We need a small radio-controlled tracked chassis for the catalogue. The buyers are small workshops and college labs that put their own sprayer, mower or cargo box on top, so they want a bare carrier with a clear deck they can drill, at least 550 x 600 mm. It carries 100 kg, and they will put that load anywhere, even in a corner on a 200 mm square. It has to pass a 700 mm garden gate, stay under 850 mm long and 320 mm high, and clear a 60 mm stone. Two people should be able to lift it into a van, so keep it under 60 kg.

It works on grass and gravel, in rain. It should do at least 2.5 km/h, climb 15 degrees fully loaded, stand on that slope with the power off, and turn on the spot. If the radio drops out it must stop by itself, and there must be a stop button a bystander can hit. If it dies in a field, someone will drag it out by one corner with the load still on and the tracks locked, so allow for that. It runs on the 24 V, 20 Ah pack we already sell: 190 wide, 230 deep, 74 mm high, 4 kg, with a handle on the front. Changing it must need no tools.

Plan on 400 a year. I want it built for about 1,200 euros including the pack. We are a sheet-metal and welding shop. The tooling money covers four bought-in tools at most, and we have one assembly bench, so nothing that needs long fitting by hand.

**Design reasoning**

**What the machine has to survive**

I take 155 kg gross: 100 kg of payload and up to 55 kg of machine.

- Slope: 155 x 9.81 x sin 15° / 2 = 197 N a track. Rolling drag on grass adds an estimated 70 N.
- One wheel on a stone: 1,000 N down.
- Skid turn with the load in a corner: 600 N down on one wheel or sprocket and 300 N sideways at the tread.
- Dragging with locked tracks: 155 x 9.81 x 0.83 = 1,260 N, all on one eye.

**1. Two gearmotors in a narrow bay**

Each track gets its own motor, so the machine steers and spins without a steering mechanism. Both sprockets share one axis at the rear. The gearmotors mount on plates whose inner faces are 316 mm apart. In-line units about 293 mm long would need 586 mm between those faces and make the machine about 880 mm wide, against a 700 mm gate. Right-angle gearboxes reach only 104 mm inward, with the motors pointing forward. The pack sits ahead of them.

**2. Torque, speed and holding**

Ten teeth at 65 mm pitch give 650 mm a turn and a pitch radius of 103.5 mm. At 75 rpm that is 2.9 km/h. The 15° climb needs (197 + 70) x 0.1035 = 28 N m a side. The chosen 24 V, 350 W motor at 23.2:1 gives 35 N m rated and 55 N m peak, which is 531 N at the track.

A spring-applied brake of 2 N m on each motor gives 2 x 23.2 = 46 N m at the sprocket. Standing on 15° needs 20 N m. The brakes shut whenever power is off.

**3. Keeping the track on**

Skid turns push the track sideways. Inside the belt runs a central spine, 32 mm wide and 26 mm high, for the wheels to roll on. Horns on it run in a groove round every wheel and sprocket, and pairs of fins stand outside the wheels. The spine lifts the 50 mm wide wheels 10 mm above the 16 mm drive lugs, which the sprocket's two rows of teeth push.

Sprung bogies would ride better, but add arms, pivots and springs on both sides. At under 3 km/h and 1,200 euros I leave them out. The idler and the road wheels are one part, six to a machine, so one mould serves them all.

**4. Axles and tension**

Wheels run on two 6202 bearings on fixed C45 stub axles. In the skid case the 15 mm journal sees 600 x 21 + 300 x 108 = 45 N m, or 136 MPa. On the idler of a reversing track, the belt's pull adds 2 x 531 x 21 = 22 N m fore and aft, which makes 152 MPa. The idler's axle slides in a slot that gives it 30 mm of travel. An M10 screw sets it, with its head just ahead of the beam where a spanner reaches it at any setting. An M16 nut then locks the axle.

**5. A frame that lets the pack slide in**

Two steel angles, 45 x 25 x 5, carry the axles. Two 32 mm tubes join them, dipping under the battery tray. The pack slides in from the front onto rubber strips and is held by a hook-and-loop strap.

At the rear, a 5 mm motor plate is welded to each beam, and a folded 3 mm bridge joins the two plates.

**6. A thin deck that takes 100 kg in a corner**

The deck is 615 x 670 x 3 mm. A 5 mm sheet would add 0.615 x 0.67 x 0.002 x 7,850 = 6.5 kg and could push the machine past 60 kg. Instead, two cross ties run out over the tracks, and their end caps hold up the deck's sides. Two rails carry the middle and two cheeks on the bridge carry the rear. With 1,000 N on one end, a tie sees about 170 MPa.

Four countersunk M6 screws hold the deck to the rails. Hexagon heads would stand 4 mm proud, in the middle of the buyer's field. The screws sit 0.5 mm deep, so a hole that is 0.5 mm off still leaves them flush.

**7. Being dragged by one eye**

At the front, a hook pulls across the eye's plate, 64 mm below the deck. That is 81 N m into 3 mm sheet. Even over three times the eye's 58 mm root, it would be about 310 MPa, above the yield of S235. So a strap welded to each eye is bolted to the rail behind it. The strap stands 1 mm clear so that the deck slides on, and a slotted shim fills the gap. The eye is 6 mm S355.

With front eyes alone, the machine couldn't be dragged out backwards. At the rear the controls need the room under the deck, so two more eyes are cut in one flat bar of the same plate, welded between the motor plates under the bridge's skirt. There a hook pulls along the plate. With 1,260 N on one eye, 38 mm from the motor plate, the bar sees 1,260 x 38 x 278 / 316 = 42 N m, or 130 MPa in the 18 mm ahead of the hole alone.

**8. Power and control**

At rated load the motors draw 2 x 18.5 = 37 A. The supply passes a 50 A breaker, a main switch and a contactor. The stop button opens the circuit of the contactor coil and both brakes. Loss of radio sets both motors to zero and shuts the brakes.

The electronics sit in a sealed aluminium box above the gearboxes. Its controls face the rear and stay 2 mm inside the deck's edge. There are no encoders, which serves the price, so speed is open loop.

**How each family is made**

- Deck, eyes, plates, bridge, tray, caps, cheeks: laser-cut steel, countersunk or folded where needed, welded and powder-coated. This is our own trade and needs no tools.
- Beams, legs, ties, rails, cross tubes: sawn stock with drilled, milled or mitred details.
- Wheels and sprockets: injection-moulded PA6-GF30. The groove round each needs two slides in the mould. Wheel bearing seats are bored afterwards.
- Tracks: natural rubber, press-moulded round a bought aramid ply.
- Axles and hubs: turned C45. The hub's keyway is broached.
- Control box: laser-cut and folded 5052, TIG-welded all round, with a foam gasket.
- Controller board: four-layer FR4, made and fitted on a board line.
- Bought: gearmotors, pack, bearings, switchgear, receiver, plugs, glands, screws.

**Cables**

The battery lead runs back under a rail in two clips and enters the box through a gland. Each motor has one lead, with a sealed plug at the box's front wall.

**Order of assembly**

1. Weld the frame in a jig that pins the axle holes and the rails' tapped holes, then coat it. Weld the front eyes and their straps to the deck and coat it separately.
2. Press the bearings into the wheels, with a loose spacer between each two, and screw the sprockets to their hubs. Fit axles, tension screws and gearmotors to the frame.
3. Lay three wheels and a sprocket into each slack track and push them onto their shafts together. Fit the end screws, set the tension and lock the idler's nut.
4. Bolt on the wired box, plug in the motors, close the lid. Stick the rubber strips into the tray and clip the battery lead under its rail.
5. Slide the deck on from the front, screw it down, push in the shims, bolt the straps.
6. Slide in the pack, strap it and plug it in.

For service, four screws, two bolts and two shims free the deck. A track, once slackened, comes off with its wheels and sprocket after four end screws.

**Check against the brief**

- Deck 550 x 600 mm: met, 615 x 670, with no screw head above it. Drilled holes must miss the rails, ties and control box below.
- Gate 700 mm: met, 615.
- Length 850 mm: met, about 730 with the tensioner fully out.
- Height 320 mm: met, 280, and 280 + 21 = 301 once the deck rises over a larger sprocket.
- Stone 60 mm: met on firm ground, 71 under the gearboxes. Missed on soft ground, where the 19 mm lugs sink right in and leave 52. The gearboxes, motor plates and cross tubes must rise to 60 + 19 = 79 mm above firm ground, which takes a larger sprocket and more torque. One more tooth lifts the track's top by 65 / π = 21 mm, so the bridge, control box and deck must rise too.
- Mass 60 kg: estimated at 55 kg from the parts' volumes, without cables and paint. Longer tracks and larger sprockets come on top, so this and the 155 kg gross must be tallied again. To be weighed.
- 100 kg anywhere: to be tested. The deck is estimated at up to 125 MPa and a tie at 170, against 235 yield.
- 2.5 km/h: met, 2.9 at the motor's rated speed. The lower gearing that turning needs must not take it below 2.5.
- Climb 15°: missed with a tall load at the rear edge. The torque is enough, 28 of 35 N m, but such a load tips the machine, and how tall it may be is to be tested: with the machine's own centre taken at the middle, 100 kg at the deck's rear edge puts the centre of gravity about 100 x 235 / 155 = 152 mm behind the middle, and the machine tips back if that centre is more than (247 - 152) / tan 15° = 355 mm up. With the machine's own centre 150 mm up, the load's may lie only (155 x 355 - 55 x 150) / 100 - 280 = 188 mm above the deck.
- Stand on 15° unpowered: missed with a tall load. The brakes hold, 46 against 20 N m, but such a load tips the machine, and how tall it may be is to be tested here too. Nose down with the load at the front edge, the limit is lower: (234 - 152) / tan 15° = 306 mm. With the machine's own centre 150 mm up, the load's may lie only (155 x 306 - 55 x 150) / 100 - 280 = 112 mm above the deck, too low for a sprayer tank. The tracks must be longer, within the 850 mm allowed, which adds weight and turning torque. Their length, the places of the road wheels and the gearing have to be worked out together.
- Turn on the spot: to be tested. I estimate 25 to 40 N m by the ground, so grippy ground goes over the rated torque, though not the peak. Longer tracks and a larger sprocket bring it close to the 55 N m peak, so the gearmotors must be geared lower. Eleven teeth at 75 rpm would give 3.2 km/h, which leaves room for up to 3.2 / 2.5 = 1.28 times the torque.
- Radio loss and stop button: provided, to be tested, but missed for a bystander at the front, as the button can be reached only from the rear. A second one at the front, in series, must serve there. Its sealed housing, lead and place have to be worked out: the 122 mm between the front eyes are also the hand's way to the battery plug. The board's switching, cut-outs and temperatures are only calculated so far.
- Dragging: to be tested. A front eye's lower limb is estimated at 265 MPa and the rear bar at 130, against 355 yield. With two eyes at each end, it can be dragged out forwards or backwards.
- Pack: met. It is 190 mm wide and fits between the tray's tabs, 192 mm apart. Its strap and plug open by hand, so it changes without tools.
- Grass, gravel and rain: to be tested. The gearmotors and brakes have no protection class in their specification yet, and their order must name one.
- Four tools: met, three moulds.
- No long fitting by hand: to be tested. Two shims are picked to suit on each machine. A timed build must also show whether one bench manages 400 a year.
- 1,200 euros: not costed. One wheel for six places, no suspension, no encoders and plain laser-cut steel serve it. Quoted parts and the hours for welding and assembly must be added up before release.

Trade-offs I accept: a hard ride, some drift from a straight line, and a control box that opens only with the deck off. The sprockets also stand on the ground, so the gearbox supplier must confirm the bearings for about 1,000 N of weight plus 531 N of pull, or up to 531 x 2.9 / 2.5 = 616 N when geared lower, 72 mm out from the flange, and for the skid turn's 300 N sideways at the tread.

**Still to be done**

The changes to tracks, belly and gearing and the front stop button aren't in the model below yet, and all of them hold up its release. Tracks and belly come before the moulds are ordered, and a tilt table must then show how high a load may sit.

design.py (build123d, millimetres) builds the pieces and their assembly, and ends with product, the parts list, where each made piece names the folder of its shop programs. Its other words: bodies: what moves as one, the first standing still; joins: how the copies of a body hold; joints: a tree, each at 0 in the pose drawn; stops: copies that meet at the end of a range; couples: gears, screws, belts and cables; rolls: how it runs on the floor; cables: drawn only; order: each copy with the way it comes from, and how far; show: about six seconds of the product at work; along: threaded on before the wire is fixed; carries: the load of its use; yearly: how many are made in a year; spec: the ratings, loads, sizes and flows of such a product; drives: what moves each axis; tools: tool points with their payload. Part 1 of 3:

FILE: design.py
"""Radio-controlled tracked carrier base, 24 V, 100 kg payload. The front faces -y; the left track is at +x."""
from math import atan2, cos, degrees, pi, radians, sin, sqrt, tan

from build123d import *


LEFT, RIGHT = 1, -1
SIDES = (LEFT, RIGHT)
ON_BASE = (Align.CENTER, Align.CENTER, Align.MIN)
HANGING = (Align.CENTER, Align.CENTER, Align.MAX)

# Deck and tow eyes
SHEET, PLATE = 3, 5
DECK_WIDTH, DECK_LENGTH, DECK_CORNER, DECK_TOP = 615, 670, 10, 280
DECK_UNDER = DECK_TOP - SHEET
DECK_SCREW_X, DECK_SCREW_YS, DECK_SCREW, DECK_HOLE = 90, (-180, 95), 6, 9
DECK_SINK, RAIL_MOUTH = 0.5, 10  # the heads sit a little deep, so that they stay flush in a hole that is slightly off; the rail's holes open to clear their cones
EYE_X, EYE_Y = 90, -315
EYE_ROOT, EYE_DROP, EYE_RADIUS, EYE_HOLE = 58, 49, 25, 30
EYE_PLATE = 6  # a hook pulls across the plate, on the ring's lower limb
EYE_STRAP, EYE_BOLT_Y, EYE_BOLT_HOLE = (30, 55), -275, 11  # a strap takes each eye's pull into the rail
EYE_PLAY, EYE_SHIM, EYE_SHIM_SLOT = 1, 50, 13  # room for the coated rail between deck and strap; a stock shim, picked to suit, fills it once the deck is on
DRAWBAR_FRONT, DRAWBAR_DEPTH, DRAWBAR_EYE = 304, 20, (120, 337)  # the rear eyes' bar lies flat, so that a hook pulls along it

# Track
TRACK_X, TRACK_WIDTH, TRACK_PITCH, TRACK_PITCHES = 230, 150, 65, 24
BELT, BELT_INNER = 8, 5  # thickness, and its share inside the pitch line
BELT_OUTER = BELT - BELT_INNER
CORD, CORD_WIDTH = 1, 140  # the ply on the pitch line that carries the pull
CORD_GRIP = (8, 4, 2.6)  # marks in the belt's edges where the mould holds the ply
LUG_HEIGHT, LUG_FLANK, NIB_HEIGHT, NIB_WIDTH = 19, 14, 0.8, 1.5
FIRST_PITCH = 49  # from the top of the idler to the first pair of fins
CHEVRON = ((0, 19, 9), (8, 18, 9), (15, 15, 9), (32, 7, 9), (44, 2, 7), (47, 0, 6), (51, -1, 10), (75, -6, 9))  # across, along, top width
CHEVRON_NIBS = (0, 15, 32, 51, 74)
SMALL_LUG = ((0, -10, 6), (9, -11, 6), (16, -16, 6))
RIB_HEIGHT, RIB_ROOT, RIB_TOP, RIB_FROM, RIB_TO = 1, 4.5, 2, 30, 67
RIB_STATIONS = (19, 26, 33, 40, 47)
EDGE_BAND = 6
FIN_THICKNESS, FIN_TIP, FIN_HEIGHT, FIN_GAP, FIN_REACH = 9, 4.5, 36, 52, 68
SPINE_WIDTH, SPINE_HEIGHT = 32, 26  # the path that the wheels roll on
COGS, COG_ROOT, COG_TOP = 3, 16, 12  # the spine is notched into three cogs a pitch, so that it bends round the idler
HORN_HEIGHT, HORN_ROOT, HORN_TIP, HORN_LENGTH = 15, 10, 6, 8  # the cogs between the fins have horns, which run in the wheels' groove
DRIVE_HEIGHT, DRIVE_ROOT, DRIVE_TOP = 16, 25, 7  # a drive lug between the spine and each fin

# Wheels and axles
WHEEL_D, WHEEL_WIDTH, WHEEL_EDGE, WHEEL_WALL = 110, 50, 2.5, 3
WHEEL_HUB_D, SPOKE_PAIRS, SPOKE, SPOKE_SPREAD = 40, 5, 3, 22
WINDOW_D = 102  # the rim is only a little thicker than the other walls, so that it doesn't sink
GROOVE_MOUTH, GROOVE_FLOOR, GROOVE_DEPTH = HORN_ROOT + 2, HORN_TIP + 2, HORN_HEIGHT + 2  # in wheels and sprockets
DRAFT = 0.6
IDLER_Y, ROAD_WHEEL_YS = -234, (-107, 18)
WHEEL_YS = (IDLER_Y, *ROAD_WHEEL_YS)
AXLE_Z = LUG_HEIGHT + BELT + SPINE_HEIGHT + WHEEL_D / 2
BEARING_BORE, BEARING_D, BEARING_WIDTH, INNER_RING_D = 15, 35, 11, 21.4  # 6202-2RS
BEARING_PRESS, SEAT_PLAY = 0.1, 0.01
SPACER_LENGTH, SPACER_D, SPACER_BORE = 20, 20, 15.5
SEAT_FLOAT = 0.6  # one seat is so much deeper: its bearing stops on the spacer, and no clamp load passes through the balls
COLLAR_AF, COLLAR_LENGTH, AXLE_THREAD, AXLE_PITCH = 30, 35, 16, 2
COLLAR_FACE = COLLAR_AF - 1
IDLER_TAIL, ROAD_TAIL, AXLE_PLAIN = 68, 32, 4
END_THREAD, END_THREAD_DEPTH, END_DRILL, END_DRILL_DEPTH = 8, 19, 6.8, 25
IDLER_WASHER_D, AXLE_HOLE = 42, 16.5
SLIDER, SLIDER_BORE, SLIDER_PRESS = (28, 40), 18, 0.04  # a reamed plate, pressed on against the idler axle's collar, spreads its load along the slot
LEAD_IN = 0.5

# Sprocket and hub
TEETH, SPROCKET_Y = 10, 247
PITCH_RADIUS = TEETH * TRACK_PITCH / (2 * pi)
SPROCKET_Z = LUG_HEIGHT + BELT_OUTER + PITCH_RADIUS
DRUM_RADIUS = PITCH_RADIUS - BELT_INNER - SPINE_HEIGHT
TOOTH_TIP_D, TOOTH_ROOT_D, TOOTH_WIDTH, TOOTH_ROUND = 194, 158, 34.5, 3  # the gaps flare, so that the lugs swing in and out freely
TOOTH_ROWS, TOOTH_LEAD = SPINE_WIDTH + 2, 1.5  # between the two rows of teeth, which open toward their tips
SPROCKET_WEB, SPROCKET_WALL, SPROCKET_RING_D, SPROCKET_RIB = 4, 3.2, 73, 2.6
HUB_D, HUB_LENGTH, HUB_PILOT, FLANGE_D, FLANGE = 36, 50, 12, 64, 8
HUB_SCREWS, HUB_PCD, HUB_WASHER_D = 5, 50, 32
SHAFT_D, KEY, KEY_LENGTH, KEY_SINK, KEYWAY_TO = 20, 6, 36, 3.5, 12.8  # key and keyways to DIN 6885
FLANGE_X = TRACK_X - SPROCKET_WEB / 2
HUB_X = FLANGE_X + HUB_PILOT - HUB_LENGTH

# Frame
BEAM_X, BEAM_TOP, BEAM_FRONT, BEAM_REAR = 163, 132, -269, 180
BEAM_HEIGHT, BEAM_FLANGE, BEAM_WALL = 45, 25, 5
COLLAR_X = BEAM_X + BEAM_WALL
TUBE_WIDE, TUBE_NARROW, TUBE_WALL, TUBE_CORNER = 40, 15, 2, 3
LEG_FOOT_X, LEG_LEAN = 175, 30
LEG_YS = (-193, 65)
RAIL_X, RAIL_WIDTH, RAIL_HEIGHT, RAIL_FRONT, RAIL_REAR = DECK_SCREW_X, 25, 12, -308, 110
RAIL_UNDER = DECK_UNDER - RAIL_HEIGHT
EYE_STRAP_UNDER = RAIL_UNDER - EYE_PLAY - PLATE
TIE_LENGTH, TIE_UNDER = 540, RAIL_UNDER - TUBE_NARROW  # the ties run on under the rails, and their caps carry the deck's sides
CAP_MARGIN = 2  # round the tie's end, for the weld
LEG_LENGTH = (TIE_UNDER - BEAM_TOP) / cos(radians(LEG_LEAN))
LEG_TOP_X = LEG_FOOT_X - LEG_LENGTH * sin(radians(LEG_LEAN))
CHEEK_X, CHEEK_FRONT, CHEEK_HEEL, CHEEK_REAR, CHEEK_BAR = 146, 185, 300, 330, 18  # they carry the deck's rear and flank the controls
CLIP_YS = (-120, 10)
CROSS_D, CROSS_WALL, CROSS_KINK, CROSS_RISE = 32, 2.5, 105, 20
CROSS_YS = (-178, -45)
VENT = 5
TENSION_TRAVEL, TENSION_X, TENSION_LENGTH = 30, 185, 100  # tensioner
TENSION_HEAD_Y = BEAM_FRONT - 1  # the screw's head stands just ahead of the beam, where a spanner reaches it at any setting
TENSION_THREAD, TENSION_PITCH, JAM_NUT, END_PLAY = 10, 1.5, 5, 0.2
LUG_Y, LUG_WIDTH, LUG_BELOW, LUG_HOLE = -192, 32, 16, 12
MOTOR_PLATE_FRONT, MOTOR_PLATE_REAR, MOTOR_PLATE_BOTTOM, MOTOR_PLATE_TOP = 130, 315, 72, 192
MOTOR_X = BEAM_X - PLATE
BRIDGE_TOP, BRIDGE_FRONT, BRIDGE_REAR, BRIDGE_SKIRT = 187, 165, 310, 30
BRIDGE_WINDOW, BRIDGE_WINDOW_AT = (70, 90), (85, 230)  # they let air at the control box's floor
BEND_RADIUS = 3

# Gearmotor
MOTOR_PILOT, MOTOR_BOLTS, MOTOR_FLANGE, MOTOR_FLANGE_THICK = 50, 70, 90, 16
GEARBOX, GEARBOX_WIDTH, MOTOR_INSET, MOTOR_D, MOTOR_LENGTH = 108, 80, 60, 90, 145
SHAFT_SHOULDER_D, SHAFT_INSIDE = 25, 90
BRAKE_D, BRAKE_LENGTH, BRAKE_LEVER = 70, 40, 15
OUTLET_Y, OUTLET_OFFSET, OUTLET_D, OUTLET_LENGTH, MOTOR_LEAD_D = -110, 50, 12, 24, 9

# Battery and tray
BATTERY_FRONT, BATTERY_Z = -243, 110
BATTERY_WIDTH, BATTERY_SEAM, BATTERY_SHOULDER, BATTERY_HEIGHT = 190, 26, 53, 74
BATTERY_DEPTH = 230
DOME_FRONT, DOME_BEVEL = 33, 8
LABEL_FRONT, LABEL_SIZE, LABEL_DEPTH = 52, (130, 150), 0.6  # the recess in the dome's top
POST_NOTCH, GAUGE_BEZEL = (8, 9, 2.5), (3, 0.8)  # a step in each front corner, and the raised frame round the gauge
HANDLE_SPAN, HANDLE_BAR, HANDLE_DROP, HANDLE_GRIP, HANDLE_PIN = 153, 12, 57, 17, 6
PIVOT_Y, PIVOT_Z = 8, 33
GAUGE_AT, GAUGE_SIZE = (-39, 19), (44, 20)
SOCKET_AT, SOCKET_BAY, SOCKET_FLOOR, SOCKET_RIM = (24, 16), (61, 30), 37, 3
PLUG_GRIP = 0.04
PLUG_NOSE, PLUG_RISE, PLUG_SLOPE, PLUG_TAIL, LEAD_D = (24, 14, 10), 9, 41, 48, 12
TRAY_FRONT, TRAY_FLOOR_WIDTH, TRAY_WALL, TRAY_LIP, TRAY_STOP_WIDTH = -221, 188, 32, 20, 120
TRAY_SHEET, TRAY_RADIUS = 2, 2
TRAY_TABS = ((-160, -135), (-79, -25))
DRAIN_D, DRAIN_X, DRAIN_YS = 12, 45, (-140, -75)
STRAP_Y, STRAP_WIDTH, STRAP = -107, 50, 1.5
PAD_X, PAD_Y, PAD_SIZE = 72, -115, (36, 180, 2)  # rubber strips that keep the strapped pack from sliding
TRAY_Z = BATTERY_Z - PAD_SIZE[2] - TRAY_SHEET
CROSS_Z = TRAY_Z - CROSS_D / 2

# Control box; places are from the middle of its underside
BOX_Y, BOX_WIDTH, BOX_DEPTH, BOX_HEIGHT, BOX_SHEET, BOX_FLANGE = 212, 230, 166, 70, 2, 17
BOX_LEDGE = 3  # the channel runs so far past the walls, for their fillet welds
BOX_FEET, FOOT_STUD, FOOT_LENGTH, FOOT_HOLE = [(x, y) for x in (-35, 35) for y in (-35, 60)], 5, 12, 6
LID_SIZE, RIM_WINDOW = (BOX_WIDTH + 2 * BOX_FLANGE, BOX_DEPTH + 2 * BOX_FLANGE), (218, 154)
LID_X, LID_Y = (size / 2 - 8 for size in LID_SIZE)
LID_SCREWS = [(side * LID_X, 0) for side in SIDES] + [(third * LID_X / 3, way * LID_Y) for third in (-3, -1, 1, 3) for way in (-1, 1)]
GASKET, LID_POST, LID_POST_D = 3, 4, 7.1  # the lid stops on its posts, with the foam squeezed by a third
PORT_Z, PANEL_HOLE, PANEL_NOTCH = 35, 22.3, (3.2, 24.1)  # keyed cut-out for 22 mm devices to IEC 60947-5-1
LEAD_GLAND_X, MOTOR_SOCKET_XS, AERIAL_X = -73, (81, 41), 88
STOP_X, COIL_FUSE_X, SWITCH_X, BREAKER_X = 20, -14, -52, -94
MINUS_AT, MINUS_FEET, MINUS_POST_Z = (-96, -24), 40, 22
CONTACTOR_AT, CONTACTOR_FEET, CONTACTOR_POSTS, CONTACTOR_POST_Z = (-56, -14), 56, 22, 45
BOX_STUDS = [(x, y + way * feet / 2) for (x, y), feet in ((MINUS_AT, MINUS_FEET), (CONTACTOR_AT, CONTACTOR_FEET)) for way in (-1, 1)]
RECEIVER_AT, RECEIVER_SIZE = (86, 54), (36, 24, 13)
BOARD_AT, BOARD_SIZE, BOARD, BOARD_HOLES, STANDOFF = (47, -15), (120, 104), 1.6, (110, 94), 8
BOARD_POSTS = [(BOARD_AT[0] + a * BOARD_HOLES[0] / 2, BOARD_AT[1] + b * BOARD_HOLES[1] / 2) for a in (-1, 1) for b in (-1, 1)]
POWER_PLUGS = {"supply": (-38, 42), "right": (-6, 42), "left": (34, 42)}  # on the board
BRAKE_PLUGS = {"supply": (-30, -30), "right": (-6, -30), "left": (34, -30)}
POLE_PITCH, POLE_HOLE, XH_PITCH = 7.2, 4.5, 2.5  # XT60, JST XH
RADIO_PLUGS = ((52, -18), (52, -30))
BRIDGE_ROW = (14, 18)
HEAT_BAR, HEAT_PAD = (80, 20, 4), 2.5  # the board squeezes the pad, a soft filled silicone of 3 W/mK, by a fifth

# Standard parts: head across, head height, key; nuts across flats, height
CAP_HEADS = {6: (10, 6, 5), 8: (13, 8, 6)}
BUTTON_HEADS = {4: (7.6, 2.2, 2.5), 5: (9.5, 2.75, 3), 8: (14, 4.4, 5)}
SUNK_HEADS = {6: (12, 3.7, 4)}
NUTS = {4: (7, 3.2), 5: (8, 4.7), 10: (16, 8.4), 16: (24, 14.8)}
GLANDS = {12: (15, 22, 3), 20: (24, 29, LEAD_D)}  # across flats, length, cable
GLAND_THREAD, GLAND_NUT, PANEL_NUT = 8, 5, 6


# ---------------------------------------------------------------- the track's run

IDLER_RADIUS = WHEEL_D / 2 + SPINE_HEIGHT + BELT_INNER
SAG_RUN, SAG_DROP = SPROCKET_Y - ROAD_WHEEL_YS[1], AXLE_Z + IDLER_RADIUS - SPROCKET_Z
SAG_RADIUS = (SAG_RUN**2 + SAG_DROP**2 - PITCH_RADIUS**2) / (2 * (PITCH_RADIUS - SAG_DROP))
SAG_ANGLE = atan2(SAG_RUN, SAG_RADIUS + SAG_DROP)
RUN = (  # length and curvature: round the idler, along the ground, round the sprocket, the sag, over the wheels
    (pi * IDLER_RADIUS, 1 / IDLER_RADIUS),
    (SPROCKET_Y - IDLER_Y, 0),
    ((pi + SAG_ANGLE) * PITCH_RADIUS, 1 / PITCH_RADIUS),
    (SAG_ANGLE * SAG_RADIUS, -1 / SAG_RADIUS),
    (ROAD_WHEEL_YS[1] - IDLER_Y, 0),
)
TRACK_LENGTH = sum(length for length, _ in RUN)
PITCHES = [FIRST_PITCH + k * TRACK_LENGTH / TRACK_PITCHES for k in range(TRACK_PITCHES)]


def station(distance):
    """The frame on the pitch line, so far on from the top of the idler: x across, y with the belt, z inward."""
    y, z, heading, left = IDLER_Y, AXLE_Z + IDLER_RADIUS, pi, distance % TRACK_LENGTH
    for length, bend in RUN:
        step = min(length, left)
        turned = heading + bend * step
        y += (sin(turned) - sin(heading)) / bend if bend else step * cos(heading)
        z += (cos(heading) - cos(turned)) / bend if bend else step * sin(heading)
        heading, left = turned, left - step
    return Location((0, y, z), (degrees(heading), 0, 0))


def on_belt(distance, across, along, inward):
    return (station(distance) * Pos(across, along, inward)).position


def loop_face(inward):
    """The area inside the line that runs so far inward of the pitch line, at x = 0."""
    start = 0
    with BuildLine(mode=Mode.PRIVATE) as line:
        for length, bend in RUN:
            first, middle, last = (on_belt(start + share * length, 0, 0, inward) for share in (0, 0.5, 1))
            ThreePointArc(first, middle, last) if bend else Line(first, last)
            start += length
    return Face(line.wire())


def trapezoid(distance, across, top, root, z_top, z_root):
    corners = ((-root / 2, z_root), (root / 2, z_root), (top / 2, z_top), (-top / 2, z_top))
    return Face(Wire.make_polygon([on_belt(distance, across, along, inward) for along, inward in corners]))


def tread_lug(distance, rows):
    """A lug lofted from edge to edge through its sections, each square to the belt."""
    crown, sunk = -BELT_OUTER - LUG_HEIGHT + NIB_HEIGHT, -1
    flare = 2 * (sunk - crown) * tan(radians(LUG_FLANK))
    both = [(-across, along, top) for across, along, top in reversed(rows[1:])] + list(rows)
    sections = [trapezoid(distance + along, across, top, top + flare, crown, sunk) for across, along, top in both]
    return loft(sections, ruled=True, mode=Mode.PRIVATE)


# ---------------------------------------------------------------- running gear


def make_cog(horned):
    """One cog of the spine, standing on the pitch line."""
    top = BELT_INNER + SPINE_HEIGHT
    with BuildPart(mode=Mode.PRIVATE) as cog:
        with BuildSketch(Plane.YZ):
            Polygon((-COG_ROOT / 2, 2), (COG_ROOT / 2, 2), (COG_TOP / 2, top), (-COG_TOP / 2, top), align=None)
        extrude(amount=SPINE_WIDTH / 2, both=True)
        if horned:
            for z, size in ((top, (HORN_ROOT, COG_TOP)), (top + HORN_HEIGHT, (HORN_TIP, HORN_LENGTH))):
                with BuildSketch(Plane.XY.offset(z)):
                    Rectangle(*size)
            loft(ruled=True)
    return cog.part


def make_drive_block():
    """The first cog of a pitch with its two drive lugs and guide fins, standing on the pitch line."""
    top, tip = BELT_INNER + DRIVE_HEIGHT, BELT_INNER + FIN_HEIGHT
    with BuildPart(mode=Mode.PRIVATE) as block:
        with BuildSketch(Plane.YZ):
            Polygon((-FIN_THICKNESS / 2, 2), (FIN_THICKNESS / 2, 2), (FIN_TIP / 2, tip), (-FIN_TIP / 2, tip), align=None)
        extrude(amount=FIN_REACH, both=True)
        with BuildSketch(Plane.XZ):
            Polygon((FIN_GAP / 2, 2), (FIN_REACH, 2), (FIN_REACH, BELT_INNER + 1), (FIN_GAP / 2 + 2.5, tip), (FIN_GAP / 2 + 1, tip), (FIN_GAP / 2, top), align=None)
            mirror(about=Plane.YZ)
        extrude(amount=FIN_THICKNESS, both=True, mode=Mode.INTERSECT)
        with BuildSketch(Plane.YZ):
            corners = ((DRIVE_ROOT / 2, 2), (DRIVE_ROOT / 2, BELT_INNER - 0.2), (DRIVE_TOP / 2, top))
            Polygon(*corners, *[(-y, z) for y, z in reversed(corners)], align=None)
        extrude(amount=FIN_GAP / 2, both=True)
        add(make_cog(horned=False))
    return block.part


def make_track_cord():
    with BuildPart(mode=Mode.PRIVATE) as cord:
        extrude(loop_face(-CORD / 2), CORD_WIDTH / 2, both=True)
        extrude(loop_face(CORD / 2), CORD_WIDTH, both=True, mode=Mode.SUBTRACT)
    return cord.part


def make_track():
    """Endless rubber track 150 x 65 x 24, as it lies on the wheels, with the room for its cord."""
    block, cog, cord, ground = make_drive_block(), make_cog(horned=True), make_track_cord(), -BELT_OUTER - LUG_HEIGHT
    with BuildPart() as track:
        extrude(loop_face(-BELT_OUTER), TRACK_WIDTH / 2, both=True)
        band = loop_face(-BELT_OUTER - RIB_HEIGHT)
        for side in SIDES:
            extrude(Pos(side * TRACK_WIDTH / 2, 0, 0) * band, EDGE_BAND, dir=(-side, 0, 0))
        extrude(loop_face(BELT_INNER), TRACK_WIDTH, both=True, mode=Mode.SUBTRACT)
        features = []
        for pitch in PITCHES:
            features += [station(pitch) * block, tread_lug(pitch, CHEVRON), tread_lug(pitch, SMALL_LUG)]
            features += [station(pitch + k * TRACK_PITCH / COGS) * cog for k in range(1, COGS)]
            for along in RIB_STATIONS:
                for side in SIDES:
                    rib = trapezoid(pitch + along, side * RIB_FROM, RIB_TOP, RIB_ROOT, -BELT_OUTER - RIB_HEIGHT, -BELT_OUTER + 0.3)
                    features.append(extrude(rib, RIB_TO - RIB_FROM, dir=(side, 0, 0), mode=Mode.PRIVATE))
            for across in {side * across for across in CHEVRON_NIBS for side in SIDES}:
                _, along, top = min(CHEVRON, key=lambda row: abs(row[0] - abs(across)))
                nib = trapezoid(pitch + along, across - NIB_WIDTH / 2, top - 2, top - 1.5, ground, ground + 2)
                features.append(extrude(nib, NIB_WIDTH, dir=(1, 0, 0), mode=Mode.PRIVATE))
        add(features)
        add(cord, mode=Mode.SUBTRACT)
        with Locations(*[station(pitch) * Pos(side * (TRACK_WIDTH - CORD_GRIP[0]) / 2, 0, 0) for pitch in PITCHES[::2] for side in SIDES]):
            Box(*CORD_GRIP, mode=Mode.SUBTRACT)
    return track.part


def spoke_gaps(inner, outer, spoke, corner):
    """The wide and the narrow openings that five twin spokes leave in a ring."""
    with BuildSketch(mode=Mode.PRIVATE) as gaps:
        Circle(outer)
        Circle(inner, mode=Mode.SUBTRACT)
        for way in (-1, 1):
            with PolarLocations(outer / 2, SPOKE_PAIRS, start_angle=way * SPOKE_SPREAD / 2):
                Rectangle(outer + 2, spoke, mode=Mode.SUBTRACT)
        for face in gaps.faces():
            fillet(face.vertices(), corner * (3 if face.area > 600 else 1))
    return gaps.sketch


def groove_outline(radius, wall=0):
    """Half of the horns' groove in a rim of that radius, from its floor to its mouth, or of the wall round it."""
    return [(radius - GROOVE_DEPTH - wall, GROOVE_FLOOR / 2 + wall), (radius, GROOVE_MOUTH / 2 + wall)]


def revolved(corners):
    with BuildPart(mode=Mode.PRIVATE) as part:
        with BuildSketch(Plane.XZ):
            Polygon(*corners, align=None)
        revolve(axis=Axis.Z)
    return part.part


def make_wheel():
    """Idler and road wheel; the bearing on the +z side locates it."""
    half, radius, lean = WHEEL_WIDTH / 2, WHEEL_D / 2, tan(radians(DRAFT))
    seat, shoulder, floor = (BEARING_D - BEARING_PRESS) / 2, BEARING_D / 2 - 1.2, SPACER_LENGTH / 2
    with BuildPart() as wheel:
        with BuildSketch(Plane.XZ) as section:
            Polygon((shoulder, 0), (radius - GROOVE_DEPTH, 0), *groove_outline(radius), (radius - (half - GROOVE_MOUTH / 2) * lean, half),
                    (seat + 1, half), (seat + 0.1, half - 1), (seat, floor + BEARING_WIDTH), (seat, floor), (shoulder + floor * lean, floor), align=None)
            fillet(section.vertices().group_by(Axis.Y)[-1].sort_by(Axis.X)[-1], WHEEL_EDGE)
        revolve(axis=Axis.Z)
        windows = spoke_gaps(WHEEL_HUB_D / 2, WINDOW_D / 2, SPOKE, 1.5)
        pockets = extrude(Pos(0, 0, half) * windows, WHEEL_WALL / 2 - half, taper=DRAFT, mode=Mode.PRIVATE)
        groove_wall = revolved([(radius - GROOVE_DEPTH - WHEEL_WALL - 0.2, 0), *groove_outline(radius, WHEEL_WALL), (radius, 0)])
        add(pockets - groove_wall, mode=Mode.SUBTRACT)
        mirror(about=Plane.XY)
        with Locations((0, 0, -floor + SEAT_FLOAT)):
            Cylinder(seat, 2 * SEAT_FLOAT, align=HANGING, mode=Mode.SUBTRACT)
    return wheel.part


def sprocket_outline(inset):
    """A row of teeth, less an even inset; a tooth points along +x."""
    with BuildSketch(mode=Mode.PRIVATE) as outline:
        Circle(TOOTH_ROOT_D / 2 - inset)
        with PolarLocations(TOOTH_TIP_D / 2, TEETH):
            Rectangle(TOOTH_TIP_D / 2, TOOTH_WIDTH - 2 * inset)
        Circle(TOOTH_TIP_D / 2 - inset, mode=Mode.INTERSECT)
        fillet([v for v in outline.vertices() if abs(v.Y) > 1], TOOTH_ROUND)
    return outline.sketch


def make_sprocket():
    """A grooved drum that the spine lies on, between two rows of hollow teeth."""
    half, row, tip, wall = WHEEL_WIDTH / 2, TOOTH_ROWS / 2, TOOTH_TIP_D / 2 + 1, SPROCKET_WALL
    with BuildSketch() as hollows:
        add(sprocket_outline(wall))
        Circle(SPROCKET_RING_D / 2, mode=Mode.SUBTRACT)
        with PolarLocations(TOOTH_ROOT_D / 4, TEETH, start_angle=180 / TEETH):
            Rectangle(TOOTH_ROOT_D / 2, SPROCKET_RIB, mode=Mode.SUBTRACT)
        Circle(SPROCKET_RING_D / 2 - SPROCKET_RIB)
    with BuildPart() as sprocket:
        extrude(sprocket_outline(0), half)
        draft(sprocket.faces().filter_by(Axis.Z, reverse=True), Plane.XY.offset(row), DRAFT)
        add(revolved([(DRUM_RADIUS - GROOVE_DEPTH, 0), *groove_outline(DRUM_RADIUS), (DRUM_RADIUS, row), (tip, row + TOOTH_LEAD), (tip, 0)]), mode=Mode.SUBTRACT)
        pockets = extrude(Pos(0, 0, half) * hollows.sketch, SPROCKET_WEB / 2 - half, taper=DRAFT, mode=Mode.PRIVATE)
        (step, floor), (_, mouth) = groove_outline(DRUM_RADIUS, wall)
        rim = revolved([(step - 0.2, 0), (step, floor), (DRUM_RADIUS - wall, mouth), (DRUM_RADIUS - wall + 0.2, row + wall), (tip, row + TOOTH_LEAD + wall), (tip, 0)])
        add(pockets - rim, mode=Mode.SUBTRACT)
        mirror(about=Plane.XY)
        Cylinder(HUB_D / 2 + 0.1, WHEEL_WIDTH, mode=Mode.SUBTRACT)
        with PolarLocations(HUB_PCD / 2, HUB_SCREWS):
            Cylinder(6.4 / 2, WHEEL_WIDTH, mode=Mode.SUBTRACT)
    return sprocket.part


def make_sprocket_hub():
    """z = 0 is the face that carries the sprocket."""
    with BuildPart() as hub:
        with Locations((0, 0, HUB_PILOT)):
            Cylinder(HUB_D / 2, HUB_LENGTH, align=HANGING)
        Cylinder(FLANGE_D / 2, FLANGE, align=HANGING)
        Cylinder(SHAFT_D / 2, 2 * HUB_LENGTH, mode=Mode.SUBTRACT)
        rims = hub.edges().filter_by(GeomType.CIRCLE)
        chamfer([*rims.group_by(Axis.Z)[0], *rims.group_by(Axis.Z)[-1], *rims.group_by(SortBy.RADIUS)[-1]], LEAD_IN)
        Box(KEYWAY_TO, KEY, 2 * HUB_LENGTH, align=(Align.MIN, Align.CENTER, Align.CENTER), mode=Mode.SUBTRACT)
        with PolarLocations(HUB_PCD / 2, HUB_SCREWS):
            Cylinder(6 / 2, FLANGE, align=HANGING, mode=Mode.SUBTRACT)
    return hub.part


def make_clamp_ring():
    with BuildPart() as ring:
        with BuildSketch():
            Circle(FLANGE_D / 2)
            Circle(HUB_D / 2 + 0.25, mode=Mode.SUBTRACT)
            with PolarLocations(HUB_PCD / 2, HUB_SCREWS):
                Circle(6.6 / 2, mode=Mode.SUBTRACT)
        extrude(amount=SHEET)
    return ring.part


def ring(bore, outside, height):
    with BuildPart() as part:
        with BuildSketch():
            Circle(outside / 2)
            Circle(bore / 2, mode=Mode.SUBTRACT)
        extrude(amount=height)
    return part.part


def make_hub_washer():
    return ring(9, HUB_WASHER_D, PLATE)


def make_idler_washer():
    return ring(AXLE_HOLE, IDLER_WASHER_D, SHEET)


def make_idler_slider():
    with BuildPart() as slider:
        with BuildSketch():
            RectangleRounded(*SLIDER, 3)
            Circle(SLIDER_BORE / 2, mode=Mode.SUBTRACT)
        extrude(amount=PLATE)
    return slider.part


def make_bearing_spacer():
    return ring(SPACER_BORE, SPACER_D, SPACER_LENGTH)


SEAT_FROM = TRACK_X - SPACER_LENGTH / 2 - BEARING_WIDTH - COLLAR_X
SEAT_TO = SEAT_FROM + SPACER_LENGTH + 2 * BEARING_WIDTH - 0.5
THREAD_CHAMFER, CENTRE_DEPTH = 1.5, 3  # the idler axle's long tail is turned against a centre


def axle(tail, tensioned):
    """A stub axle from hexagon bar; z = 0 is the beam's web. The collar's corners are chamfered to clear the angle's root."""
    face = PLATE if tensioned else 0  # the idler's collar stands on its slider
    with BuildPart() as part:
        with BuildSketch(Plane.XY.offset(face)):
            RegularPolygon(COLLAR_AF / 2, 6, major_radius=False)
        extrude(amount=COLLAR_LENGTH - face)
        with Locations((0, 0, face)):
            Cone(COLLAR_FACE / 2, COLLAR_FACE / 2 + COLLAR_LENGTH, COLLAR_LENGTH, align=ON_BASE, mode=Mode.INTERSECT)
            Cylinder(SPACER_D / 2, SEAT_FROM - face, align=ON_BASE)
            Cylinder(AXLE_THREAD / 2, tail + face, align=HANGING)
        Cylinder((BEARING_BORE - SEAT_PLAY) / 2, SEAT_TO, align=ON_BASE)
        chamfer(part.edges().sort_by(Axis.Z)[0], THREAD_CHAMFER)
        chamfer(part.edges().sort_by(Axis.Z)[-1], LEAD_IN)
        with Locations((0, 0, SEAT_TO)):
            tapped_hole(END_THREAD, END_THREAD_DEPTH, END_DRILL, END_DRILL_DEPTH)
        if tensioned:
            with Locations((0, 0, 2 * LEAD_IN)):
                Cylinder((SLIDER_BORE + SLIDER_PRESS) / 2, PLATE, align=ON_BASE)
                Cone((SLIDER_BORE + SLIDER_PRESS) / 2 - LEAD_IN, (SLIDER_BORE + SLIDER_PRESS) / 2, LEAD_IN, align=HANGING)
            with Locations(Location((0, 0, TENSION_X - COLLAR_X), (90, 0, 0))):
                Cylinder(TENSION_THREAD / 2, COLLAR_AF, mode=Mode.SUBTRACT)
            with Locations((0, 0, -tail)):
                Cone(CENTRE_DEPTH * tan(radians(30)), 0, CENTRE_DEPTH, align=ON_BASE, mode=Mode.SUBTRACT)
    return part.part


def tapped_hole(thread, depth, drill, drill_depth):
    """Cuts a blind tapped hole down from the current locations, drill point included."""
    point = drill / 2 / tan(radians(59))
    with BuildPart(mode=Mode.PRIVATE) as hole:
        with BuildSketch(Plane.XZ):
            Polygon((0, 0), (0, -drill_depth - point), (drill / 2, -drill_depth), (drill / 2, -depth), (thread / 2, -depth), (thread / 2, 0), align=None)
        revolve(axis=Axis.Z)
    add(hole.part, mode=Mode.SUBTRACT)


def make_idler_axle():
    return axle(IDLER_TAIL, tensioned=True)


def make_road_axle():
    return axle(ROAD_TAIL, tensioned=False)


# ---------------------------------------------------------------- frame and deck


def make_deck():
    with BuildPart() as deck:
        with BuildSketch():
            RectangleRounded(DECK_WIDTH, DECK_LENGTH, DECK_CORNER)
            with Locations(*DECK_SCREW_PLACES):
                Circle(DECK_HOLE / 2, mode=Mode.SUBTRACT)
        extrude(amount=SHEET)
        mouth = DECK_SINK + SUNK_HEADS[DECK_SCREW][1] + DECK_SCREW / 2
        with Locations(*[(x, y, SHEET) for x, y in DECK_SCREW_PLACES]):
            Cone(mouth - SHEET, mouth, SHEET, align=HANGING, mode=Mode.SUBTRACT)
    return deck.part


def make_tow_eye():
    with BuildPart() as eye:
        with BuildSketch():
            with BuildLine():
                arc = CenterArc((0, -EYE_DROP), EYE_RADIUS, 184, 172)
                Polyline(arc @ 1, (EYE_ROOT / 2, 0), (-EYE_ROOT / 2, 0), arc @ 0)
            make_face()
            with Locations((0, -EYE_DROP)):
                Circle(EYE_HOLE / 2, mode=Mode.SUBTRACT)
        extrude(amount=EYE_PLATE)
    return eye.part


def make_eye_strap():
    """Runs back from the eye, at y = 0, under the rail."""
    with BuildPart() as strap:
        with BuildSketch() as outline:
            Rectangle(*EYE_STRAP, align=(Align.CENTER, Align.MIN))
            fillet(outline.vertices().group_by(Axis.Y)[-1], 8)
            with Locations((0, EYE_BOLT_Y - EYE_Y)):
                Circle(EYE_BOLT_HOLE / 2, mode=Mode.SUBTRACT)
        extrude(amount=PLATE)
    return strap.part


def make_drawbar():
    """Lies between the motor plates, under the bridge's skirt, with an eye on each side."""
    eye_x, eye_y = DRAWBAR_EYE
    with BuildPart() as bar:
        with BuildSketch():
            with Locations((0, DRAWBAR_FRONT)):
                Rectangle(2 * MOTOR_X, DRAWBAR_DEPTH, align=(Align.CENTER, Align.MIN))
            with Locations(*[(side * eye_x, eye_y) for side in SIDES]):
                Rectangle(2 * EYE_RADIUS, eye_y - DRAWBAR_FRONT, align=(Align.CENTER, Align.MAX))
                Circle(EYE_RADIUS)
                Circle(EYE_HOLE / 2, mode=Mode.SUBTRACT)
        extrude(amount=EYE_PLATE)
    return bar.part


AXLE_DOWN = BEAM_TOP - AXLE_Z
STUB_LENGTH = (BEAM_X - CROSS_KINK) / cos(radians(CROSS_RISE))


def side_beam(side):
    """Angle with its heel on the x axis: the web runs down along y, the flange outward along z. Its root radius is left off"""
    with BuildPart() as beam:
        with BuildSketch(Plane.YZ.offset(-side * BEAM_FRONT)):
            Rectangle(BEAM_HEIGHT, BEAM_WALL, align=Align.MIN)
            Rectangle(BEAM_WALL, BEAM_FLANGE, align=Align.MIN)
        extrude(amount=-side * (BEAM_REAR - BEAM_FRONT))
        with BuildSketch():
            with Locations((-side * IDLER_Y, AXLE_DOWN)):
                SlotCenterToCenter(TENSION_TRAVEL, AXLE_HOLE)
            with Locations(*[(-side * y, AXLE_DOWN) for y in ROAD_WHEEL_YS]):
                Circle(AXLE_HOLE / 2)
        extrude(amount=BEAM_WALL, mode=Mode.SUBTRACT)
    return beam.part


def make_left_beam():
    return side_beam(LEFT)


def make_right_beam():
    return side_beam(RIGHT)


def tube_section():
    with BuildSketch(mode=Mode.PRIVATE) as section:
        RectangleRounded(TUBE_NARROW, TUBE_WIDE, TUBE_CORNER)
        RectangleRounded(TUBE_NARROW - 2 * TUBE_WALL, TUBE_WIDE - 2 * TUBE_WALL, TUBE_CORNER - TUBE_WALL, mode=Mode.SUBTRACT)
    return section.sketch


def make_deck_leg():
    slant = (sin(radians(LEG_LEAN)), 0, cos(radians(LEG_LEAN)))
    with BuildPart() as leg:
        extrude(tube_section(), LEG_LENGTH + TUBE_NARROW, both=True)
        split(bisect_by=Plane((0, 0, 0), z_dir=slant), keep=Keep.TOP)
        split(bisect_by=Plane((0, 0, LEG_LENGTH), z_dir=slant), keep=Keep.BOTTOM)
    return leg.part


TIE_VENTS = (-LEG_TOP_X, 0, LEG_TOP_X)


def make_rail_tie():
    """The holes underneath vent the legs for welding, and drain the tube."""
    with BuildPart() as tie:
        extrude(tube_section(), TIE_LENGTH / 2, both=True)
        with Locations(*[Location((TUBE_NARROW / 2, 0, z), (0, 90, 0)) for z in TIE_VENTS]):
            Cylinder(VENT / 2, TUBE_WALL, align=HANGING, mode=Mode.SUBTRACT)
    return tie.part


def make_tie_cap():
    """Shuts the tie's end and stands up to the deck, at y = 0."""
    with BuildPart() as cap:
        with BuildSketch():
            RectangleRounded(TUBE_WIDE + 2 * CAP_MARGIN, DECK_UNDER - TIE_UNDER + CAP_MARGIN, 3, align=(Align.CENTER, Align.MAX))
        extrude(amount=SHEET)
    return cap.part


def make_deck_cheek():
    """Stands on the bridge, at y = 0; x runs to the rear."""
    height = DECK_UNDER - BRIDGE_TOP
    with BuildPart() as cheek:
        with BuildSketch():
            Polygon((CHEEK_FRONT, 0), (CHEEK_HEEL, 0), (CHEEK_REAR, CHEEK_BAR), (CHEEK_REAR, height), (CHEEK_FRONT, height), align=None)
            with Locations(((CHEEK_FRONT + CHEEK_HEEL) / 2, height / 2)):
                RectangleRounded(CHEEK_HEEL - CHEEK_FRONT - 2 * CHEEK_BAR, height - 2 * CHEEK_BAR, 10, mode=Mode.SUBTRACT)
        extrude(amount=SHEET)
    return cheek.part


RAIL_HOLES = [(EYE_BOLT_Y, 10)] + [(y, DECK_SCREW) for y in DECK_SCREW_YS] + [(y, 5) for y in CLIP_YS]  # place, thread


def make_deck_rail():
    """Flat bar, tapped through."""
    with BuildPart() as rail:
        with BuildSketch():
            with Locations((0, (RAIL_FRONT + RAIL_REAR) / 2)):
                Rectangle(RAIL_WIDTH, RAIL_REAR - RAIL_FRONT)
            for y, d in RAIL_HOLES:
                with Locations((0, y)):
                    Circle(d / 2, mode=Mode.SUBTRACT)
        extrude(amount=RAIL_HEIGHT / 2, both=True)
        with Locations(*[(0, y, RAIL_HEIGHT / 2) for y in DECK_SCREW_YS]):
            Cone(DECK_SCREW / 2, RAIL_MOUTH / 2, (RAIL_MOUTH - DECK_SCREW) / 2, align=HANGING, mode=Mode.SUBTRACT)
    return rail.part


def mitred_tube(start, end, start_mitre, end_mitre):
    """Round tube along x; a positive mitre leans the cut toward +x as y rises."""
    with BuildPart(mode=Mode.PRIVATE) as tube:
        with BuildSketch(Plane.YZ.offset(start - CROSS_D)):
            Circle(CROSS_D / 2)
            Circle(CROSS_D / 2 - CROSS_WALL, mode=Mode.SUBTRACT)
        extrude(amount=end - start + 2 * CROSS_D)
        for x, mitre, keep in ((start, start_mitre, Keep.TOP), (end, end_mitre, Keep.BOTTOM)):
            split(bisect_by=Plane((x, 0, 0), z_dir=(cos(radians(mitre)), -sin(radians(mitre)), 0)), keep=keep)
    return tube.part


def make_cross_tube():
    """Passes under the battery; the hole underneath vents the welds and drains it."""
    with BuildPart() as tube:
        add(mitred_tube(-CROSS_KINK, CROSS_KINK, CROSS_RISE / 2, -CROSS_RISE / 2))
        Cylinder(VENT / 2, CROSS_D, rotation=(90, 0, 0), align=ON_BASE, mode=Mode.SUBTRACT)
    return tube.part


def make_tube_stub():
    """Rises from the cross tube to the beam."""
    return mitred_tube(0, STUB_LENGTH, CROSS_RISE / 2, CROSS_RISE)


TRAY_REAR = BATTERY_FRONT + BATTERY_DEPTH + TRAY_SHEET


def flange(edge_at, toward, width, height, thickness, radius, up=True):
    """A flange folded square from the edge of a floor that lies on z = 0; height is from the floor's far face."""
    with BuildPart(mode=Mode.PRIVATE) as part:
        with BuildSketch(Plane.XZ):
            with Locations((0, radius + thickness)):
                Circle(radius + thickness)
                Circle(radius, mode=Mode.SUBTRACT)
            Rectangle(radius + thickness, radius + thickness, align=Align.MIN, mode=Mode.INTERSECT)
            with Locations((radius, radius + thickness)):
                Rectangle(thickness, height - radius - thickness, align=Align.MIN)
        extrude(amount=width / 2, both=True)
    turned_over = Pos() if up else Location((0, 0, thickness), (180, 0, 0))
    return Location(edge_at, (0, 0, toward)) * turned_over * part.part


def make_battery_tray():
    front, rear = TRAY_FRONT + TRAY_RADIUS + TRAY_SHEET, TRAY_REAR - TRAY_RADIUS - TRAY_SHEET
    with BuildPart() as tray:
        with BuildSketch():
            with Locations((0, (front + rear) / 2)):
                Rectangle(TRAY_FLOOR_WIDTH, rear - front)
            with Locations(*[(side * DRAIN_X, y) for side in SIDES for y in DRAIN_YS]):
                Circle(DRAIN_D / 2, mode=Mode.SUBTRACT)
        extrude(amount=TRAY_SHEET)
        for side in SIDES:
            for start, end in TRAY_TABS:
                add(flange((side * TRAY_FLOOR_WIDTH / 2, (start + end) / 2, 0), 90 - side * 90, end - start, TRAY_WALL, TRAY_SHEET, TRAY_RADIUS))
        add(flange((0, rear, 0), 90, TRAY_STOP_WIDTH, TRAY_WALL, TRAY_SHEET, TRAY_RADIUS))
        add(flange((0, front, 0), -90, TRAY_FLOOR_WIDTH, TRAY_LIP, TRAY_SHEET, TRAY_RADIUS, up=False))
    return tray.part


def make_battery_pad():
    with BuildPart() as pad:
        with BuildSketch():
            RectangleRounded(*PAD_SIZE[:2], 3)
        extrude(amount=PAD_SIZE[2])
    return pad.part


def make_rear_bridge():
    rear = BRIDGE_REAR - BEND_RADIUS - SHEET
    with BuildPart() as bridge:
        with BuildSketch():
            with Locations((0, (BRIDGE_FRONT + rear) / 2)):
                Rectangle(2 * MOTOR_X, rear - BRIDGE_FRONT)
            with Locations(*[(x, BOX_Y + y) for x, y in BOX_FEET]):
                Circle(FOOT_HOLE / 2, mode=Mode.SUBTRACT)
            with Locations(*[(side * BRIDGE_WINDOW_AT[0], BRIDGE_WINDOW_AT[1]) for side in SIDES]):
                RectangleRounded(*BRIDGE_WINDOW, 12, mode=Mode.SUBTRACT)
        extrude(amount=SHEET)
        add(flange((0, rear, 0), 90, 2 * MOTOR_X, BRIDGE_SKIRT, SHEET, BEND_RADIUS, up=False))
    return bridge.part


def make_motor_plate():
    """About the sprocket's axis: x to the rear, y up."""
    front, rear, nose = MOTOR_PLATE_FRONT - SPROCKET_Y, MOTOR_PLATE_REAR - SPROCKET_Y, BRIDGE_FRONT - SPROCKET_Y - 6
    bottom, top = MOTOR_PLATE_BOTTOM - SPROCKET_Z, MOTOR_PLATE_TOP - SPROCKET_Z
    beam_top = BEAM_TOP - SPROCKET_Z
    with BuildPart() as plate:
        with BuildSketch() as outline:
            Polygon((front, beam_top - BEAM_HEIGHT + 5), (nose, bottom), (rear, bottom), (rear, top), (nose, top), (front, beam_top - 5), align=None)
            fillet(outline.vertices(), 10)
            Circle(MOTOR_PILOT / 2 + 0.25, mode=Mode.SUBTRACT)
            with GridLocations(MOTOR_BOLTS, MOTOR_BOLTS, 2, 2):
                Circle(9 / 2, mode=Mode.SUBTRACT)
        extrude(amount=PLATE)
    return plate.part


def make_tension_lug():
    """About the tension screw's axis: x outward, y up; the corner at the beam's root is cut away."""
    inner, top = COLLAR_X - TENSION_X, AXLE_DOWN - BEAM_WALL
    with BuildPart() as lug:
        with BuildSketch():
            Polygon((inner, -LUG_BELOW), (inner + LUG_WIDTH, -LUG_BELOW), (inner + LUG_WIDTH, top - 12), (inner + BEAM_FLANGE - BEAM_WALL, top), (inner + 4, top), (inner, top - 4), align=None)
            Circle(LUG_HOLE / 2, mode=Mode.SUBTRACT)
        extrude(amount=PLATE)
    return lug.part


# ---------------------------------------------------------------- control box

BOX_FLOOR = (BOX_WIDTH - 4 * BOX_SHEET, BOX_DEPTH + 2 * BOX_LEDGE)
RIM_Z = BOX_HEIGHT - BOX_SHEET
FRONT_PORTS = ((LEAD_GLAND_X, 20.3), *((x, PANEL_HOLE) for x in MOTOR_SOCKET_XS))
REAR_PORTS = ((BREAKER_X, 12.3), (SWITCH_X, PANEL_HOLE), (COIL_FUSE_X, 12.3), (STOP_X, PANEL_HOLE), (AERIAL_X, 12.3))
STANDOFF_HOLE, STUD_HOLE = 4.2, 4
FLOOR_HOLES = ((BOX_FEET, FOOT_STUD), (BOARD_POSTS, STANDOFF_HOLE), (BOX_STUDS, STUD_HOLE))


def make_control_box():
    """The channel that is the box's floor and sides; a clinched stud or standoff fills each hole."""
    wide, deep = BOX_FLOOR
    with BuildPart() as box:
        with BuildSketch():
            Rectangle(wide, deep)
            for places, d in FLOOR_HOLES:
                with Locations(*places):
                    Circle(d / 2, mode=Mode.SUBTRACT)
        extrude(amount=BOX_SHEET)
        for side in SIDES:
            add(flange((side * wide / 2, 0, 0), 90 - side * 90, deep, RIM_Z, BOX_SHEET, BOX_SHEET))
    return box.part


def box_wall(ports):
    """An end of the box, to the channel's inside; y is the height above the box's underside."""
    with BuildPart() as wall:
        with BuildSketch() as outline:
            with Locations((0, BOX_SHEET)):
                Rectangle(BOX_WIDTH - 2 * BOX_SHEET, RIM_Z - BOX_SHEET, align=(Align.CENTER, Align.MIN))
            fillet(outline.vertices().group_by(Axis.Y)[0], BOX_SHEET)
            for x, d in ports:
                with Locations((x, PORT_Z)):
                    Circle(d / 2, mode=Mode.SUBTRACT)
                    if d == PANEL_HOLE:
                        Rectangle(PANEL_NOTCH[0], PANEL_NOTCH[1] - d / 2, align=(Align.CENTER, Align.MIN), mode=Mode.SUBTRACT)
        extrude(amount=BOX_SHEET)
    return wall.part


def make_front_wall():
    return box_wall(FRONT_PORTS)


def make_rear_wall():
    return box_wall(REAR_PORTS)


def lid_plate(thickness, hole, window):
    with BuildPart() as plate:
        with BuildSketch():
            RectangleRounded(*LID_SIZE, 8)
            with Locations(*LID_SCREWS):
                Circle(hole / 2, mode=Mode.SUBTRACT)
            if window:
                RectangleRounded(*RIM_WINDOW, 3, mode=Mode.SUBTRACT)
        extrude(amount=thickness)
    return plate.part


def make_box_rim():
    return lid_plate(BOX_SHEET, LID_POST_D, window=True)


def make_lid_gasket():
    return lid_plate(GASKET, 8, window=True)


def make_box_lid():
    return lid_plate(BOX_SHEET, 5, window=False)


def make_controller_board():
    with BuildPart() as board:
        with BuildSketch():
            Rectangle(*BOARD_SIZE)
            with GridLocations(*BOARD_HOLES, 2, 2):
                Circle(3.2 / 2, mode=Mode.SUBTRACT)
            with Locations(*POWER_PLUGS.values()), GridLocations(POLE_PITCH, 0, 2, 1):
                Circle(POLE_HOLE / 2, mode=Mode.SUBTRACT)
        extrude(amount=BOARD)
    return board.part


def make_heat_bar():
    with BuildPart() as bar:
        Box(*HEAT_BAR, align=ON_BASE)
    return bar.part


def make_heat_pad():
    with BuildPart() as pad:
        Box(*HEAT_BAR[:2], HEAT_PAD, align=ON_BASE)
    return pad.part


# ---------------------------------------------------------------- bought units

MOTOR_BOLT_PLACES = [(a * MOTOR_BOLTS / 2, b * MOTOR_BOLTS / 2) for a in (-1, 1) for b in (-1, 1)]
SHAFT_SHOULDER, SHAFT_END = HUB_X - MOTOR_X, HUB_X + HUB_LENGTH - 2 - MOTOR_X


def make_gearmotor():
    """Case of the right-angle gearmotor; z = 0 is its flange face, and the motor points to -y.

    The brake on the motor's end is applied by springs; its lever, which frees it for towing, is drawn fixed
    """
    along_motor = Plane((0, -GEARBOX / 2, -MOTOR_INSET), z_dir=(0, -1, 0))
    with BuildPart() as case:
        with BuildSketch():
            RectangleRounded(MOTOR_FLANGE, MOTOR_FLANGE, 10)
        extrude(amount=-MOTOR_FLANGE_THICK)
        Cylinder(MOTOR_PILOT / 2, PLATE - 1, align=ON_BASE)
        chamfer(case.edges().sort_by(Axis.Z)[-1], LEAD_IN)
        Cylinder(36, MOTOR_INSET, align=HANGING)
        with BuildSketch(Plane.XY.offset(-MOTOR_INSET)):
            RectangleRounded(GEARBOX, GEARBOX, 22)
        extrude(amount=GEARBOX_WIDTH / 2, both=True)
        with Locations((0, 0, -MOTOR_INSET - GEARBOX_WIDTH / 2)):
            Cylinder(28, 4, align=HANGING)
            with GridLocations(80, 80, 2, 2):
                Cylinder(5, 4, align=HANGING)
        with Locations(along_motor):
            Cylinder(MOTOR_D / 2 - 1.5, MOTOR_LENGTH, align=ON_BASE)
            Cylinder(MOTOR_D / 2, 12, align=ON_BASE)
        with Locations(along_motor.offset(MOTOR_LENGTH)):
            Cylinder(MOTOR_D / 2, 30, align=HANGING)
            Cylinder(BRAKE_D / 2, BRAKE_LENGTH, align=ON_BASE)
        fillet(case.edges().sort_by(Axis.Y)[0], 4)
        with Locations((0, -(GEARBOX + BRAKE_LENGTH) / 2 - MOTOR_LENGTH, -MOTOR_INSET)):
            Box(18, 4, BRAKE_D / 2 + BRAKE_LEVER, align=HANGING)
        with Locations(Location((0, OUTLET_Y, -MOTOR_INSET - OUTLET_OFFSET), (90, 0, 0))):
            Cylinder(OUTLET_D / 2, OUTLET_LENGTH, align=HANGING)
            Box(OUTLET_D - 2, OUTLET_D, OUTLET_LENGTH, align=(Align.CENTER, Align.MIN, Align.MAX))
        with Locations(*MOTOR_BOLT_PLACES):
            Cylinder(8 / 2, MOTOR_FLANGE_THICK, align=HANGING, mode=Mode.SUBTRACT)
        with Locations((0, 0, -SHAFT_INSIDE)):
            Cylinder(SHAFT_SHOULDER_D / 2 + 0.02, 2 * SHAFT_INSIDE, align=ON_BASE, mode=Mode.SUBTRACT)
        with Locations((0, 0, -MOTOR_INSET)):
            Cylinder(44, 20, mode=Mode.SUBTRACT)
    return case.part


MOTOR_SOCKET_OUT, MOTOR_SOCKET_BACK, MOTOR_PLUG_NOSE, MOTOR_PLUG_LENGTH = 10, 14, (16, 8), 40


def panel_key():
    """What stands in the cut-out's notch and keeps a 22 mm device from turning; z = 0 is the panel's outer face, and -y is up."""
    with BuildPart(mode=Mode.PRIVATE) as key:
        Box(PANEL_NOTCH[0] - 0.3, PANEL_NOTCH[1] - PANEL_HOLE / 2 - 0.3, BOX_SHEET, align=(Align.CENTER, Align.MAX, Align.MAX))
    return key.part


def make_motor_socket():
    """Sealed panel socket; z = 0 is the panel's outer face."""
    with BuildPart() as socket:
        Cylinder(15, 3, align=ON_BASE)
        Cylinder(11, MOTOR_SOCKET_OUT, align=ON_BASE)
        Cylinder(22 / 2, MOTOR_SOCKET_BACK, align=HANGING)
        add(panel_key())
        with Locations((0, 0, MOTOR_SOCKET_OUT)):
            Cylinder(MOTOR_PLUG_NOSE[0] / 2, MOTOR_PLUG_NOSE[1], align=HANGING, mode=Mode.SUBTRACT)
    return socket.part

def make_motor_plug():
    """Sealed plug on the motor's lead; z = 0 lies on its socket."""
    with BuildPart() as plug:
        Cylinder(13, 12, align=ON_BASE)
        chamfer(plug.edges().filter_by(GeomType.CIRCLE), 1)
        Cylinder(10, 26, align=ON_BASE)
        Cone(10, MOTOR_LEAD_D / 2 + 1.5, MOTOR_PLUG_LENGTH, align=ON_BASE)
        Cylinder((MOTOR_PLUG_NOSE[0] + PLUG_GRIP) / 2, MOTOR_PLUG_NOSE[1], align=HANGING)
    return plug.part


KEY_AT = (SHAFT_SHOULDER + SHAFT_END) / 2


def make_gearmotor_shaft():
    with BuildPart() as shaft:
        with Locations((0, 0, -SHAFT_INSIDE + 0.2)):
            Cylinder(SHAFT_SHOULDER_D / 2, SHAFT_INSIDE + SHAFT_SHOULDER - 0.2, align=ON_BASE)
        with Locations((0, 0, -MOTOR_INSET)):
            Cylinder(43, 19.8)
        Cylinder(SHAFT_D / 2 - SEAT_PLAY, SHAFT_END, align=ON_BASE)
        chamfer(shaft.edges().sort_by(Axis.Z)[-1], LEAD_IN)
        with BuildSketch(Plane((SHAFT_D / 2 - KEY_SINK, 0, KEY_AT), x_dir=(0, 0, 1), z_dir=(1, 0, 0))):
            SlotOverall(KEY_LENGTH, KEY)
        extrude(amount=KEY, mode=Mode.SUBTRACT)
        with Locations((0, 0, SHAFT_END)):
            tapped_hole(END_THREAD, END_THREAD_DEPTH, END_DRILL, END_DRILL_DEPTH)
    return shaft.part


def make_key():
    with BuildPart() as key:
        with BuildSketch(Plane((0, 0, 0), x_dir=(0, 0, 1), z_dir=(1, 0, 0))):
            SlotOverall(KEY_LENGTH, KEY)
        extrude(amount=KEY)
    return key.part


HANDLE_SLOT = HANDLE_BAR + 3
HANDLE_REST = PIVOT_Y + HANDLE_BAR / 2


def battery_plan(slot_depth):
    """The pack seen from above, its front on y = 0, with the two slots for the handle."""
    with BuildSketch(mode=Mode.PRIVATE) as plan:
        RectangleRounded(BATTERY_WIDTH, BATTERY_DEPTH, 7, align=(Align.CENTER, Align.MIN))
        with GridLocations(HANDLE_SPAN, 0, 2, 1):
            Rectangle(HANDLE_SLOT, 2 * slot_depth, mode=Mode.SUBTRACT)
        fillet([v for v in plan.vertices() if v.Y < 0.1 and abs(v.X) < (HANDLE_SPAN + HANDLE_SLOT) / 2 + 0.1], 2.5)
    return plan.sketch


def make_battery_base():
    with BuildPart() as base:
        extrude(battery_plan(HANDLE_REST), BATTERY_SEAM)
        fillet(base.edges().group_by(Axis.Z)[0], 2)
    return base.part


def make_battery_cover():
    ledge = PIVOT_Z + HANDLE_BAR / 2
    with BuildPart() as cover:
        extrude(Pos(0, 0, BATTERY_SEAM) * battery_plan(21), BATTERY_SHOULDER - BATTERY_SEAM)
        fillet(cover.edges().group_by(Axis.Z)[-1], 2)
        with Locations(*[(side * HANDLE_SPAN / 2, 13, ledge) for side in SIDES]):
            Box(HANDLE_SLOT, 18, 3, align=ON_BASE)
        with BuildSketch(Plane.XY.offset(BATTERY_SHOULDER - 2)) as dome:
            with Locations((0, (DOME_FRONT + BATTERY_DEPTH - 6) / 2)):
                Rectangle(BATTERY_WIDTH - 6, BATTERY_DEPTH - 6 - DOME_FRONT)
            chamfer(dome.vertices(), 10)
            fillet(dome.vertices(), 14)
        extrude(amount=BATTERY_HEIGHT - BATTERY_SHOULDER + 2)
        chamfer(cover.edges().group_by(Axis.Z)[-1], DOME_BEVEL)
        with BuildSketch(Plane.XY.offset(BATTERY_HEIGHT)):
            with Locations((0, LABEL_FRONT + LABEL_SIZE[1] / 2)):
                RectangleRounded(*LABEL_SIZE, 6)
        extrude(amount=-LABEL_DEPTH, mode=Mode.SUBTRACT)
        with Locations(*[(side * (BATTERY_WIDTH - POST_NOTCH[0]) / 2, POST_NOTCH[1] / 2, BATTERY_SHOULDER) for side in SIDES]):
            Box(*POST_NOTCH, align=HANGING, mode=Mode.SUBTRACT)
        with BuildSketch(Plane.XY.offset(BATTERY_SHOULDER)), Locations(GAUGE_AT):
            RectangleRounded(*(size + 2 * GAUGE_BEZEL[0] for size in GAUGE_SIZE), GAUGE_BEZEL[0])
        extrude(amount=GAUGE_BEZEL[1])
        with Locations((*GAUGE_AT, BATTERY_SHOULDER)):
            Box(*GAUGE_SIZE, 8, mode=Mode.SUBTRACT)
        with Locations((SOCKET_AT[0], 0, SOCKET_FLOOR)):
            Box(*SOCKET_BAY, BATTERY_HEIGHT, align=(Align.CENTER, Align.MIN, Align.MIN), mode=Mode.SUBTRACT)
        with Locations((*SOCKET_AT, SOCKET_FLOOR)):
            Box(PLUG_NOSE[0] + 6, PLUG_NOSE[1] + 6, 9, align=HANGING, mode=Mode.SUBTRACT)
        with Locations(*[Location((side * (HANDLE_SPAN - HANDLE_SLOT) / 2, PIVOT_Y, PIVOT_Z), (0, 90, 0)) for side in SIDES]):
            Cylinder(HANDLE_PIN / 2 + 0.1, 15, mode=Mode.SUBTRACT)
    return cover.part
